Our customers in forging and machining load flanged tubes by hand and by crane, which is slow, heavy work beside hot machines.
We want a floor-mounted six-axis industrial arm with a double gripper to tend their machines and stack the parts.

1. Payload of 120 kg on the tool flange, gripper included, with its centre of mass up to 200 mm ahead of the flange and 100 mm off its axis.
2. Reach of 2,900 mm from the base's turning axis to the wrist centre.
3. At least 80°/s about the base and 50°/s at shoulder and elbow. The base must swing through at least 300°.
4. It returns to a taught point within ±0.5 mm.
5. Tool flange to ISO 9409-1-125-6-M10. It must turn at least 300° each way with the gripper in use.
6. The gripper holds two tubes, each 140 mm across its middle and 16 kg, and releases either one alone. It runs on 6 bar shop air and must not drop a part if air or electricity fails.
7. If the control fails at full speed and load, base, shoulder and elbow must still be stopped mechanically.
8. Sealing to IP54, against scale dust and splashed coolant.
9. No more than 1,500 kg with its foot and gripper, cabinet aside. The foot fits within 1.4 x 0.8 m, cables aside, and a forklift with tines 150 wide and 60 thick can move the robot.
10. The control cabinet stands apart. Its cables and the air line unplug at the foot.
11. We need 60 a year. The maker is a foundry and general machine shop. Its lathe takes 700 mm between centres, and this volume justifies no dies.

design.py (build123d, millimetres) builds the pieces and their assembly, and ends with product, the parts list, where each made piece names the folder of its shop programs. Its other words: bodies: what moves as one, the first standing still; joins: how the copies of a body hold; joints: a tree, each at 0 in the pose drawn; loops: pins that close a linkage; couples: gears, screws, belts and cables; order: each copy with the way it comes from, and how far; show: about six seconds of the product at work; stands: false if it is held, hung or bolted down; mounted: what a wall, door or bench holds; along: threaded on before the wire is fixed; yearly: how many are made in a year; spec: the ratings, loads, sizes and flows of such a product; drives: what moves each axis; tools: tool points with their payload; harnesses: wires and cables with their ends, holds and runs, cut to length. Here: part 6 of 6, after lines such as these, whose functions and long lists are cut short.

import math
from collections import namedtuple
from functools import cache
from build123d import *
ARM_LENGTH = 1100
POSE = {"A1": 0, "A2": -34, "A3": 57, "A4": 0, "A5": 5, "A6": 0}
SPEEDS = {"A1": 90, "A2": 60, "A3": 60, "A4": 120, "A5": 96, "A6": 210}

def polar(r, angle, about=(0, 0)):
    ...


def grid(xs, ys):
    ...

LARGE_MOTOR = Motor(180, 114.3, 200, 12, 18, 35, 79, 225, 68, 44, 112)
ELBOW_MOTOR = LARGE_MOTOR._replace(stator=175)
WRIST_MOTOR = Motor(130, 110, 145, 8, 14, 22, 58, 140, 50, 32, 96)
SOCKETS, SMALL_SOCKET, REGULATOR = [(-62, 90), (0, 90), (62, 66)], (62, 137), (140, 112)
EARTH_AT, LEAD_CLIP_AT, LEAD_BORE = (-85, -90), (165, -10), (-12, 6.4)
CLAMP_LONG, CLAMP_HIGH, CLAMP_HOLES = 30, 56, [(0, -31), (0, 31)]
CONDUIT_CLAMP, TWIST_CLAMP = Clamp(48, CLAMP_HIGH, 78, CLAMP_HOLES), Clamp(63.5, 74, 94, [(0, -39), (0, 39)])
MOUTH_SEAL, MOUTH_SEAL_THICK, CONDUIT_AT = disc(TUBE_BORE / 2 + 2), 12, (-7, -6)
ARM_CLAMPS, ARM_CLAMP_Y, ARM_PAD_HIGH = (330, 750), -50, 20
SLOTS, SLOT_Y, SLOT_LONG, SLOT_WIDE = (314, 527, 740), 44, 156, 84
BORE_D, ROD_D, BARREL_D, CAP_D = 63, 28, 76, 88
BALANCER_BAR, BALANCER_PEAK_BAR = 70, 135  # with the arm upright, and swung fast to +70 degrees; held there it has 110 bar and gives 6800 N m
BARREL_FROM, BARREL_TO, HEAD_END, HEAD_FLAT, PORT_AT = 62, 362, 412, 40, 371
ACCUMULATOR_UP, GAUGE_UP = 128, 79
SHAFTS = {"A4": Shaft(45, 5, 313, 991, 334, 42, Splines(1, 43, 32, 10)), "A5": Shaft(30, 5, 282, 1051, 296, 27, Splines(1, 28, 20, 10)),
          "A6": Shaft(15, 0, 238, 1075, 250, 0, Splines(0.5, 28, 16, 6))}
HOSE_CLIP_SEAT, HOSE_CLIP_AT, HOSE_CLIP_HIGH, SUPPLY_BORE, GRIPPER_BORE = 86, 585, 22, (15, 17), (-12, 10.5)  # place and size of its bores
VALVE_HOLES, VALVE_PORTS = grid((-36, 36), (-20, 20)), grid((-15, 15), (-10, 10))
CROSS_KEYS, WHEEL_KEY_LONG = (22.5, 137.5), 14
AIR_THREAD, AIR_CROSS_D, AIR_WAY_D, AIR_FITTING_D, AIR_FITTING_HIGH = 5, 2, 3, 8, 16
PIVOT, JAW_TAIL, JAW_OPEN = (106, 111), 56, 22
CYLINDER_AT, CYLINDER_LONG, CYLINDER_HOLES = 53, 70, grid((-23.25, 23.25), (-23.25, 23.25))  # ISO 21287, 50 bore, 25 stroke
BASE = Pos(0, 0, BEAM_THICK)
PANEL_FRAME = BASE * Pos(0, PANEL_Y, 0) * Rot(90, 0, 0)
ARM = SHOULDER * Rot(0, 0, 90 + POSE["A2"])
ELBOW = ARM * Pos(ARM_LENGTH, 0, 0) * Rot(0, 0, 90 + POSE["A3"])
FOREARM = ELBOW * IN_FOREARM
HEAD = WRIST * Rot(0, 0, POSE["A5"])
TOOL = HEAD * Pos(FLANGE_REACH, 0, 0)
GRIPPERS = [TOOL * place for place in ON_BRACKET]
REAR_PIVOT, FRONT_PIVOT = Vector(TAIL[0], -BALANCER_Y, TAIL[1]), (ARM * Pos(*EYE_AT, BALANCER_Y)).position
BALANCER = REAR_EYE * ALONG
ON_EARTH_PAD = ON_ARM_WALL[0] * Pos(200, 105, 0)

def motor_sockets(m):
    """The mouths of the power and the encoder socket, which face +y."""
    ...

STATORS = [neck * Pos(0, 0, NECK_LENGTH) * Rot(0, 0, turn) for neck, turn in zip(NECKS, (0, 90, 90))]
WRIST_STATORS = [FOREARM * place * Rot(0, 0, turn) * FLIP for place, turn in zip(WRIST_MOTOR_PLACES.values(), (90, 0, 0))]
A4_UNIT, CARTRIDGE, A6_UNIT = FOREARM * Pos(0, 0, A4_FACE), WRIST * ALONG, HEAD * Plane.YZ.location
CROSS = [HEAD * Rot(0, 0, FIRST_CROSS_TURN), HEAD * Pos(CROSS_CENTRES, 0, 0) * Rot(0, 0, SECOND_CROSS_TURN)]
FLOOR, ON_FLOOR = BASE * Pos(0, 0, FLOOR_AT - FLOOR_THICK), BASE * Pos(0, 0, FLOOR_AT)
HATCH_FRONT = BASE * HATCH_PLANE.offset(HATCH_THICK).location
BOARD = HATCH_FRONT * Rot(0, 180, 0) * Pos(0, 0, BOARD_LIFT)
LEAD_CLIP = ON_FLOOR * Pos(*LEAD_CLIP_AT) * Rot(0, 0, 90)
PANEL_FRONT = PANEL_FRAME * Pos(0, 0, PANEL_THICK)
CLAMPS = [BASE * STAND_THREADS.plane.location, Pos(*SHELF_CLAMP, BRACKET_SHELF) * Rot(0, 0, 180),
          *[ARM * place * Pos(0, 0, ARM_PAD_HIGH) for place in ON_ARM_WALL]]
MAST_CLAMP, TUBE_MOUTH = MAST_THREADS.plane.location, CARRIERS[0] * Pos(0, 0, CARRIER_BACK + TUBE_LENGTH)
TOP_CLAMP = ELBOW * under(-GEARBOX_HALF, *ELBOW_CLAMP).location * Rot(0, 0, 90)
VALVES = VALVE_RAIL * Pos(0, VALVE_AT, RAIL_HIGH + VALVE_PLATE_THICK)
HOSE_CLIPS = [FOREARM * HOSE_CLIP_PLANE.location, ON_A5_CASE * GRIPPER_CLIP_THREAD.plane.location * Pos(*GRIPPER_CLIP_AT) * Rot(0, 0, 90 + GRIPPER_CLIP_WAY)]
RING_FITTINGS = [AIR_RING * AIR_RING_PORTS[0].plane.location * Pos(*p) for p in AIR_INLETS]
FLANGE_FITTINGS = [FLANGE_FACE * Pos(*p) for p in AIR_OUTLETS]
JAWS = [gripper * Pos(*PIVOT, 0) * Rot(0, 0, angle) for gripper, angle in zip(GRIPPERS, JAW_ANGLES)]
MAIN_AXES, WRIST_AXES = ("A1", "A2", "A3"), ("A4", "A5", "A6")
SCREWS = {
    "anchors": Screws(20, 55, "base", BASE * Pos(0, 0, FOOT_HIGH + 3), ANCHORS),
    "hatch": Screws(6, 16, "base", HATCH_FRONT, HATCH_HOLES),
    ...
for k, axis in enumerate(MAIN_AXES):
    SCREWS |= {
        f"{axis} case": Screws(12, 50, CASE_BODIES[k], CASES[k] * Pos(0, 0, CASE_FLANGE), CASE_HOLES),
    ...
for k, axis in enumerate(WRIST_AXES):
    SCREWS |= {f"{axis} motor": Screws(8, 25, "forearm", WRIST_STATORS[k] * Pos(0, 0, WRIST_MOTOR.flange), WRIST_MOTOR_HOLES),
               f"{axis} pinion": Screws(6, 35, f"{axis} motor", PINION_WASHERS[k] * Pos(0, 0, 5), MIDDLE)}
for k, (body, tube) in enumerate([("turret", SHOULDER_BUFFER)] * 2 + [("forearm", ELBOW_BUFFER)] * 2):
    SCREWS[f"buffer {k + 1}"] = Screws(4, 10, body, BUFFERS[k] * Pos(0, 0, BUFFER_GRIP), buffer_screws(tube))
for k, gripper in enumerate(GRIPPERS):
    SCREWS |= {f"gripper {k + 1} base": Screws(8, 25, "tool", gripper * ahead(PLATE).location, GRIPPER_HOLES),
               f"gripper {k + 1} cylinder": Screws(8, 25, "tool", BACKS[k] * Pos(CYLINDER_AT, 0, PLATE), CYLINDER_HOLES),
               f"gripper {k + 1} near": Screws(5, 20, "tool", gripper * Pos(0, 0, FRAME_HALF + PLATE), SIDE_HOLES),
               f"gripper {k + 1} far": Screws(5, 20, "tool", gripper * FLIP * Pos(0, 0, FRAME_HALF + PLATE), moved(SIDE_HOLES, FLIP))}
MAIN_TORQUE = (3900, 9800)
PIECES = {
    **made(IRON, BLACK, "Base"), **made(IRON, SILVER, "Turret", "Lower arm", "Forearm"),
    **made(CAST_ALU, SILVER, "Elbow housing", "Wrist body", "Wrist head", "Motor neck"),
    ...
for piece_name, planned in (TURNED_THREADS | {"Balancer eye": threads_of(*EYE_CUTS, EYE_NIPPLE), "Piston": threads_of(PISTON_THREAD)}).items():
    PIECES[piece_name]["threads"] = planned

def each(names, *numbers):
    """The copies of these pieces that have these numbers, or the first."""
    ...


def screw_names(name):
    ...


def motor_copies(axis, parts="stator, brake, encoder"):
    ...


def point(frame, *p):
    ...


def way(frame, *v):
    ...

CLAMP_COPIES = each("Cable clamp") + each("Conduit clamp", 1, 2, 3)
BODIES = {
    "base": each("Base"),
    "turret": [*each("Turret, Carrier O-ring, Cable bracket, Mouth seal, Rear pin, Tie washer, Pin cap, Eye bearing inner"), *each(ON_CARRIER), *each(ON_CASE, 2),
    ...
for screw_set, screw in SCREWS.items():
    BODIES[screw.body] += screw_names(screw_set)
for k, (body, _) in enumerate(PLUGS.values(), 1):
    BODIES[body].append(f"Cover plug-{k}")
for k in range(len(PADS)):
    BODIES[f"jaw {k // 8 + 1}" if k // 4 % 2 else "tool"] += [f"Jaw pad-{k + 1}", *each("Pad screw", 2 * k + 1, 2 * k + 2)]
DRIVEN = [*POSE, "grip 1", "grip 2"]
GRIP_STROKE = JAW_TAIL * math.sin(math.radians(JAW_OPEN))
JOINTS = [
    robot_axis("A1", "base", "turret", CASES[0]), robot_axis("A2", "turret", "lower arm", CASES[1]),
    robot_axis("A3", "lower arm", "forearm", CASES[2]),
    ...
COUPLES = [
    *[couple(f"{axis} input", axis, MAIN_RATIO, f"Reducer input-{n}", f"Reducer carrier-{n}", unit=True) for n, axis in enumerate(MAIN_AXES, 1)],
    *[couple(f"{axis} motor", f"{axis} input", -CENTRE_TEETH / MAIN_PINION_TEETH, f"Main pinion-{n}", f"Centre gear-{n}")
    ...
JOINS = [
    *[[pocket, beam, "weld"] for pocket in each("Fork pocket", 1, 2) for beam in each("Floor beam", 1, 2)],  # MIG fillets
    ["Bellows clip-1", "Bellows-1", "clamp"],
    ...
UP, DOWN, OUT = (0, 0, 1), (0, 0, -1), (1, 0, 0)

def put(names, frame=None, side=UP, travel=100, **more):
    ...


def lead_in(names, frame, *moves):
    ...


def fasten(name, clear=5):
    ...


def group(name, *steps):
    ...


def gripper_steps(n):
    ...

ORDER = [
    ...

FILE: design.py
    put("Valve rail-1", VALVES), put("Valve plate-1", VALVES), fasten("valve plate"), put("Valve block-1", VALVES), fasten("valves"),
    put("Forearm clip-1", HOSE_CLIPS[0]), fasten("forearm clip"),
    put("Cable clamp-1", CLAMPS[0], UP, 350), fasten("clamp 1"), put("Cable clamp-2", MAST_CLAMP, UP, 20), fasten("mast clamp"),
    put(CLAMP_COPIES[1], CLAMPS[1]), fasten("clamp 2"),
    *[step for n in (3, 4) for step in (lead_in(CLAMP_COPIES[n - 1], CLAMPS[n - 1], (0, 0, 10), (0, SLOT_Y - ARM_CLAMP_Y, 0), (0, 0, 200)),
                                        fasten(f"clamp {n}"))],
    put("Elbow clamp-1", TOP_CLAMP), fasten("elbow clamp"),
    put("Connector panel-1", PANEL_FRAME), fasten("panel"), *[put(each("Base socket, Base plug", n), PANEL_FRAME) for n in (1, 2, 3)],
    put(each("IO socket, IO plug"), PANEL_FRAME), put("Regulator-1", PANEL_FRAME), fasten("sockets"),
    group("hatch", put("Battery hatch-1"), put(each("Standoff", 1, 2, 3, 4), HATCH_FRONT, UP, 20), put("Battery board-1", BOARD), fasten("board")),
    put("@hatch", HATCH_FRONT), fasten("hatch"),
    put("Tool dowel-1", A6_UNIT), group("gripper bracket", put("Gripper bracket-1"), put("Centring ring-1", A6_UNIT, DOWN, 20)),
    put("@gripper bracket", A6_UNIT), fasten("gripper bracket"), *gripper_steps(1), *gripper_steps(2),
    put("Gripper clip-1", HOSE_CLIPS[1]), fasten("gripper clip")]

# Supplies, all from the cabinet, whose two-channel stop circuit takes the torque off the drives and lets the brakes close:
#   X1: three drive outputs, 400 V, to the A1, A2 and A3 motors (14, 14 and 10.5 A), each with its 24 V 1 A brake output, and the earth bond
#   X2: three drive outputs, 400 V 5 A, to the A4, A5 and A6 motors, each with its 24 V 0.5 A brake output, and the lower arm's earth bond
#   X3: 5 V 0.15 A, a data pair and the screen of each of the six encoders, which also report the winding temperature. Their cables keep jacket
#       and screen up to the insert; each screen's drain wire has a pole of its own, and is earthed at its drive
#   Backup: the encoders' BAT cores share a crimp contact of X3 with those of a screened cable to the cell's board, so that X3 may be unplugged
#   X4: four 24 V 0.13 A outputs to the valve coils
#   Air, 6 bar: from the regulator to the valve block in two hoses, which have the section of an 8.5 bore, and from there in four hoses to the air ring
#       on the head, through the tool flange, and in four short hoses to the two gripper cylinders
# Across the joints the motors are fed by single fine-stranded cores, and no cable is thicker than 6.4, which bears 280 degrees of twist a metre;
# that shears the polyurethane of the air hoses by 2% only. All lie greased in conduits of whose section they take 40% at most,
# and these turn in the swivel rings of their clamps.
#   A1: 175 degrees each way on the 0.69 m that stand along the axis, 254 a metre
#   A2: 60 degrees each way on 0.3 m, 200 a metre
#   A3: 115 degrees each way on 0.45 m, 255 a metre
# The harness is pulled in through the open panel window and hatch. Each joint is set to the middle of its range before its clamps are drawn tight.
def socket_end(copy, drawn, at, poles, amps):
    return {"on": copy, "drawn": drawn, "by": f"heavy-duty {poles}", "at": point(PANEL_FRONT, *at, -10), "out": way(PANEL_FRONT, *DOWN),
            "row": list(UP), "amps": amps,
            "fitted_in_place": True, "keyed": "coding pins"}


def motor_ends(axis, frame, m, leave):
    stator, encoder = motor_copies(axis, "stator, encoder")
    return {f"{axis}{kind}": {"on": copy, "by": plug, "at": point(frame, *mouth), "out": way(frame, 0, 1, 0), "exit": way(frame, *leave),
                              "keyed": "length of its branch"}
            for kind, copy, plug, mouth in zip("PE", (stator, encoder), ("M23 6", "M17 7"), motor_sockets(m))}


def clamp_hold(copy, frame, aside=0, high=CLAMP_HIGH, shut_by=None):
    return {"by": copy, "at": point(frame, 0, aside, high / 2), "along": way(frame, *OUT), **({"after": screw_names(shut_by)[0]} if shut_by else {})}


def hose_end(copy, frame, at, out):
    return {"on": copy, "by": "fitting", "at": point(frame, *at), "out": way(frame, *out)}


ENCODER_CORES = [("5V", "red", 0.15), ("0V", "black", 0.15), ("DATA+", "green", 0.02), ("DATA-", "yellow", 0.02), ("BAT+", "pink", 0.001),
                 ("BAT-", "grey", 0.001), ("SCREEN", "clear", 0)]
BACKUP_COLOURS = ("white", "brown", "green", "yellow", "grey", "pink", "blue", "red", "black", "violet", "grey-pink", "red-blue", "clear")  # DIN 47100


def core_net(axis, net):
    return net if net in ("PE", "BAT+", "BAT-", "SCREEN") else f"{axis}_{net}"


def motor_wires(k, axis):
    size, amps = {"A1": (4, 14), "A2": (4, 14), "A3": (2.5, 10.5)}.get(axis, (1, 5))
    cores = [*[(net, f"{size} mm2 flex 600 V {colour}", amps * (net != "PE"))
               for net, colour in (("U", "black"), ("V", "brown"), ("W", "grey"), ("PE", "green-yellow"))],
             ("BRAKE+", "0.5 mm2 flex red", 1), ("BRAKE-", "0.5 mm2 flex white", 1)]
    return [[core_net(axis, net), f"X{k // 3 + 1}.{6 * (k % 3) + pin}", f"{axis}P.{pin}", wire, load] for pin, (net, wire, load) in enumerate(cores, 1)]


def encoder_cable(k, axis):
    return {"kind": "7x0.25 screened twisted-pair robot cable", "d": 6.4, "from": "X3", "to": f"{axis}E",  # three pairs and the screen's drain wire
            "cores": [[core_net(axis, net), str(7 * k + pin), str(pin), colour, load] for pin, (net, colour, load) in enumerate(ENCODER_CORES, 1)]}


def backup_cable():
    poles = [(net, 7 * k + pin) for net, pin in (("BAT+", 5), ("BAT-", 6)) for k in range(6)] + [("SCREEN", 43)]
    return {"kind": "13x0.14 screened cable", "d": LEAD_BORE[1], "from": "X3", "to": "cell",
            "cores": [[net, str(pole), str(pin), colour, 0.001] for pin, ((net, pole), colour) in enumerate(zip(poles, BACKUP_COLOURS), 1)]}


def led(frame, *places):
    return [point(frame, *p) for p in places]


def branch(*via):
    """The single cores to a motor's power plug lie in a sleeve."""
    return {"via": list(via), "cover": "sleeve"} if via[-1].endswith("P") else list(via)


GRIPPER_HOSE = "green PU hose 4x2.5"
HARNESSES = [{
    "name": "Arm", "after": screw_names("forearm clip")[0],
    "ends": {**{f"X{n}": socket_end(f"Base plug-{n}", f"Base socket-{n}", at, poles, amps)
                for n, at, poles, amps in zip((1, 2, 3), SOCKETS, (20, 20, 46), (40, 16, 10))},
             "X4": socket_end("IO plug-1", "IO socket-1", SMALL_SOCKET, 8, 10),
             "air": hose_end("Regulator-1", PANEL_FRONT, (*REGULATOR, -14), DOWN) | {"pitch": 9, "row": list(UP)},
             "cell": {"board": "Battery board-1", "ref": "J1"},
             "earth": {"on": screw_names("earth")[0], "by": "ring M6", "at": point(ON_FLOOR, *EARTH_AT, 0), "out": [0, -1, 0], "row": list(UP)},
             "link": {"on": screw_names("arm earth")[0], "by": "ring M6", "at": point(SCREWS["arm earth"].face),
                      "out": way(ARM * ON_EARTH_PAD, *polar(1, 225), 0), "row": way(ARM * ON_EARTH_PAD)},
             **motor_ends("A1", STATORS[0], LARGE_MOTOR, (-1, 0, 0)), **motor_ends("A2", STATORS[1], LARGE_MOTOR, (-1, 0, 0)),
             **motor_ends("A3", STATORS[2], ELBOW_MOTOR, (-1, 0, 0)),
             **motor_ends("A4", WRIST_STATORS[0], WRIST_MOTOR, (-1, 0, 0)), **motor_ends("A5", WRIST_STATORS[1], WRIST_MOTOR, (1, 0, 0)),
             **motor_ends("A6", WRIST_STATORS[2], WRIST_MOTOR, (0.94, 0, -0.34)),
             "valves": hose_end("Valve block-1", VALVES, (29, 0, 15), OUT) | {"pitch": 9, "row": way(VALVES, 0, 1, 0)},
             "coils": {"on": "Valve block-1", "by": "M12 5", "at": point(VALVES, 15, -90, 64), "out": way(VALVES, 0, -1, 0),
                       "exit": way(VALVES, *OUT)}},
    "holds": {"c1": clamp_hold("Cable clamp-1", CLAMPS[0], 0, TWIST_CLAMP.high, "clamp 1"),
              "mast": clamp_hold("Cable clamp-2", MAST_CLAMP, 0, TWIST_CLAMP.high, "mast clamp"),
              **{f"c{n}": clamp_hold(CLAMP_COPIES[n - 1], CLAMPS[n - 1], shut_by=f"clamp {n}") for n in (2, 3, 4)},
              "c5": clamp_hold("Elbow clamp-1", TOP_CLAMP, shut_by="elbow clamp"),
              "t0": clamp_hold("Lead clip-1", LEAD_CLIP, LEAD_BORE[0], HOSE_CLIP_HIGH),
              "t1": clamp_hold("Forearm clip-1", HOSE_CLIPS[0], SUPPLY_BORE[0], HOSE_CLIP_HIGH)},
    "runs": [*[{"via": [end, 355, *led(BASE, (x, -70, 30)), "c1"], "cover": "braid"} for end, x in (("X1", -35), ("X2", 0), ("X3", 38))],
             ["X4", 410, *led(BASE, (85, -130, 95), (60, -30, 30)), "c1"],
             ["air", 435, *led(BASE, *[(REGULATOR[0], y, REGULATOR[1]) for y in (-210, -165)], (65, -5, 30)), "c1"], ["X1", 250, "earth"],
             ["X3", 350, "t0", 430, "cell"],
             {"via": ["c1", 724, *led(TUBE_MOUTH, (*CONDUIT_AT, 0)), "mast"], "cover": "conduit 48"},
             {"via": ["mast", 625, [-30, 60, 970], [-50, 170, 900], [-80, 205, 730], "c2"], "cover": "sleeve"},
             branch("mast", 455, [-10, 40, 940], [0, 130, 850], "A1P"), ["mast", 340, [-10, 40, 950], "A1E"],
             branch("c2", 350, [-270, 260, 700], "A2P"), ["c2", 465, [-270, 280, 710], "A2E"],
             {"via": ["c2", 915, [-380, 170, 670], *led(ARM, (0, 0, -50), (0, 0, 110), (110, -5, 222)), "c3"], "cover": "conduit 36"},
             ["c3", 230, "link"],
             {"via": ["c3", 425, "c4"], "cover": "conduit 36"},
             {"via": ["c4", 1170, *led(ARM, (930, -15, 350), (1060, 0, 330), (ARM_LENGTH, 0, 230)),
                      *led(ELBOW, (0, 0, 70), (60, 0, -100), (200, -60, -168)), "c5"], "cover": "conduit 36"},
             *[branch("c5", long, *led(ELBOW, *places), end) for end, (long, *places) in {
                 "A3P": [610, (180, -330, -250), (20, -200, -250)], "A3E": [660, (180, -330, -280), (0, -200, -350)], "A4P": [390, (200, -390, -180)],
                 "A4E": [510, (140, -420, -200)],
                 "A5P": [475, (200, -460, -230)], "A5E": [600, (220, -330, -260), (100, -470, -280)], "A6P": [575, (240, -480, -170), (180, -540, -60)],
                 "A6E": [700, (220, -340, -260), (190, -520, -210), (70, -540, -70)]}.items()],
             {"via": ["c5", 820, *led(ELBOW, (270, -290, -200), (300, -280, -260), (340, -130, -240), (470, -100, -170), (600, -220, -110)), "t1"],
              "cover": "sleeve"},
             ["t1", 170, "valves"], ["t1", 295, *led(VALVES, (105, -40, 20)), "coils"]],
    "wires": [["PE", "X1.19", "earth.1", "4 mm2 green-yellow"], ["PE", "X2.19", "link.1", "2.5 mm2 flex green-yellow"],
              *[wire for k, axis in enumerate(POSE) for wire in motor_wires(k, axis)]],
    "cables": [*[encoder_cable(k, axis) for k, axis in enumerate(POSE)], backup_cable(),
               {"kind": "5x0.34 robot cable", "d": 5.6, "from": "X4", "to": "coils",
                "cores": [[net, str(pin), str(pin), colour, 0.3]
                          for pin, (net, colour) in enumerate(zip(("SHUT1", "OPEN1", "SHUT2", "OPEN2", "COMMON"),
                                                                  ("brown", "white", "black", "grey", "blue")), 1)]},
               *[{"kind": "PU hose 8x6", "d": 8, "from": "air", "to": "valves"}] * 2]},
    {"name": "Gripper",
     "ends": {**{f"v{n}": hose_end("Valve block-1", VALVES, (*p, 72), UP) for n, p in enumerate(VALVE_PORTS)},
              **{f"r{n}": hose_end(f"Air fitting-{n + 1}", frame, (0, 0, AIR_FITTING_HIGH), UP) for n, frame in enumerate(RING_FITTINGS)}},
     "holds": {name: clamp_hold(copy, frame, GRIPPER_BORE[0], HOSE_CLIP_HIGH)
               for name, copy, frame in zip(("t2", "t3"), each("Forearm clip, Gripper clip"), HOSE_CLIPS)},
     "runs": [*[[f"v{n}", 580, *led(VALVES, (x + 10, 2 * y, 190), (70, 2 * y, 235), (105, 0, 150)), "t2"] for n, (x, y) in enumerate(VALVE_PORTS)],
              {"via": ["t2", 1360, *led(ELBOW, (600, -40, -115), (900, 165, -140), (1240, -70, -170)), "t3"], "cover": "sleeve"},
              *[["t3", 250, *led(HEAD, (170, -20, -175)), f"r{n}"] for n in range(4)]],
     "cables": [{"kind": GRIPPER_HOSE, "d": 4, "from": f"v{n}", "to": f"r{n}"} for n in range(4)]},
    *[{"name": f"Jaw hose {n + 1}",
       "ends": {"flange": hose_end(f"Air fitting-{n + 5}", FLANGE_FITTINGS[n], (0, 0, AIR_FITTING_HIGH), UP),
                "cylinder": hose_end(f"Air cylinder-{k + 1}", GRIPPERS[k], (CYLINDER_AT, y, 32 - 64 * k), (0, 0, 1 - 2 * k))},
       "runs": [["flange", 160 if y == 0 else 175, *led(TOOL, (45, 50 - 100 * k, -95)), "cylinder"]],
       "cables": [{"kind": GRIPPER_HOSE, "d": 4, "from": "flange", "to": "cylinder"}]}
      for n, (k, y) in enumerate(grid((0, 1), (-44, 0)))],
    *[{"name": f"{name} lead", "ends": {"robot": {"on": copy, "by": by, "at": point(PANEL_FRONT, *at, long), "out": way(PANEL_FRONT)},
                                        "cabinet": {"by": "open", "at": [at[0] + aside, -780, d / 2 + 1], "out": [0, 1, 0]}},
       "runs": [["robot", 520 - long + aside / 2, "cabinet"]], "cables": [{"kind": kind, "d": d, "from": "robot", "to": "cabinet"}]}
      for name, copy, by, at, long, aside, kind, d in (
          *[(f"X{n}", f"Base plug-{n}", "lead", at, 130, 0, "ready-made cabinet cable", d) for n, at, d in zip((1, 2, 3), SOCKETS, (22, 20, 16))],
          ("X4", "IO plug-1", "lead", SMALL_SOCKET, 100, 35, "ready-made cabinet cable", 9),
          ("Air", "Regulator-1", "fitting", REGULATOR, 72, 0, "blue PU hose 10x8", 10))]]

# Rated and peak torque at each joint: the motor's, through its gearing and losses, and no more than the reducer bears.
# At 184:1 the main motors give 5500, 5500 and 4400 N m, so that the reducers set the limit.
# A2 carries up to 9800 N m of weight and payload. With the forearm reaching forward the balancer leaves 3400 of it at most to the drive;
# only with the full load swung back over the shoulder does that rise to 4400, which is a pose to pass through and not to work in.
TORQUES = {**dict.fromkeys(MAIN_AXES, MAIN_TORQUE), "A4": (680, 1800), "A5": (780, 1950), "A6": (410, 1030)}

product = {
    "name": "Six-axis industrial robot arm, 120 kg, 2900 mm",
    "yearly": 60,
    "pieces": PIECES, "bodies": BODIES, "joins": JOINS, "joints": JOINTS, "couples": COUPLES, "order": ORDER, "harnesses": HARNESSES,
    "loops": [{"between": ["balancer rod", "lower arm"], "at": list(FRONT_PIVOT), "axis": way(ARM)},
              *[{"between": [f"{axis} shaft", f"{axis} spindle"], "axis": way(FOREARM),
                 "at": point(FOREARM, s.splines.module * s.splines.teeth / 2, 0, s.end - s.splines.long / 2)} for axis, s in SHAFTS.items() if axis != "A4"],
              {"between": ["cross wheel", "first cross shaft"], "at": point(CROSS[0], 8, 0, CROSS_KEYS[1]), "axis": way(HEAD)},
              *[{"between": [f"grip {n}", f"jaw {n}"], "type": "slot", "at": point(jaw, -JAW_TAIL, 0, 0), "axis": way(jaw),
                 "along": way(gripper, *OUT)} for n, jaw, gripper in zip((1, 2), JAWS, GRIPPERS)]],
    "drives": [*[{"joint": axis, "by": motor_copies(axis, "stator, rotor"), "rated": rated, "peak": peak, "speed": SPEEDS[axis], "brake": True}
                 for axis, (rated, peak) in TORQUES.items()],
               *[{"joint": f"grip {n}", "by": each("Air cylinder, Air piston", n), "rated": 1170, "peak": 1170, "speed": 100} for n in (1, 2)]],
    "tools": [{"on": "Tool flange-1", "at": point(TOOL), "payload_kg": 120}],
    "show": [{"move": dict.fromkeys(DRIVEN, 0) | {"A1": -35, "A2": 50, "A3": -45, "A5": 55}, "seconds": 1.5},
             {"move": {"grip 1": GRIP_STROKE}, "seconds": 0.4},
             {"move": {"A1": 60, "A2": 64, "A3": -95, "A4": 90, "A5": -40, "A6": 180}, "seconds": 2}, {"move": {"grip 1": 0}, "seconds": 0.4},
             {"move": {axis: 0 for axis in POSE}, "seconds": 2}],
    "stands": False, "mounted": each("Floor beam", 1, 2),
    "spec": {"grams": 1300000,
             "ip": 54,
             "flows": [{"of": "oil", "bar": BALANCER_PEAK_BAR, "in": point(BALANCER, 0, -(BORE_D + ROD_D) / 4, BARREL_TO - 10),
                        "out": point(BALANCER, 0, -ACCUMULATOR_UP, PORT_AT), "bore": 7}]},
}
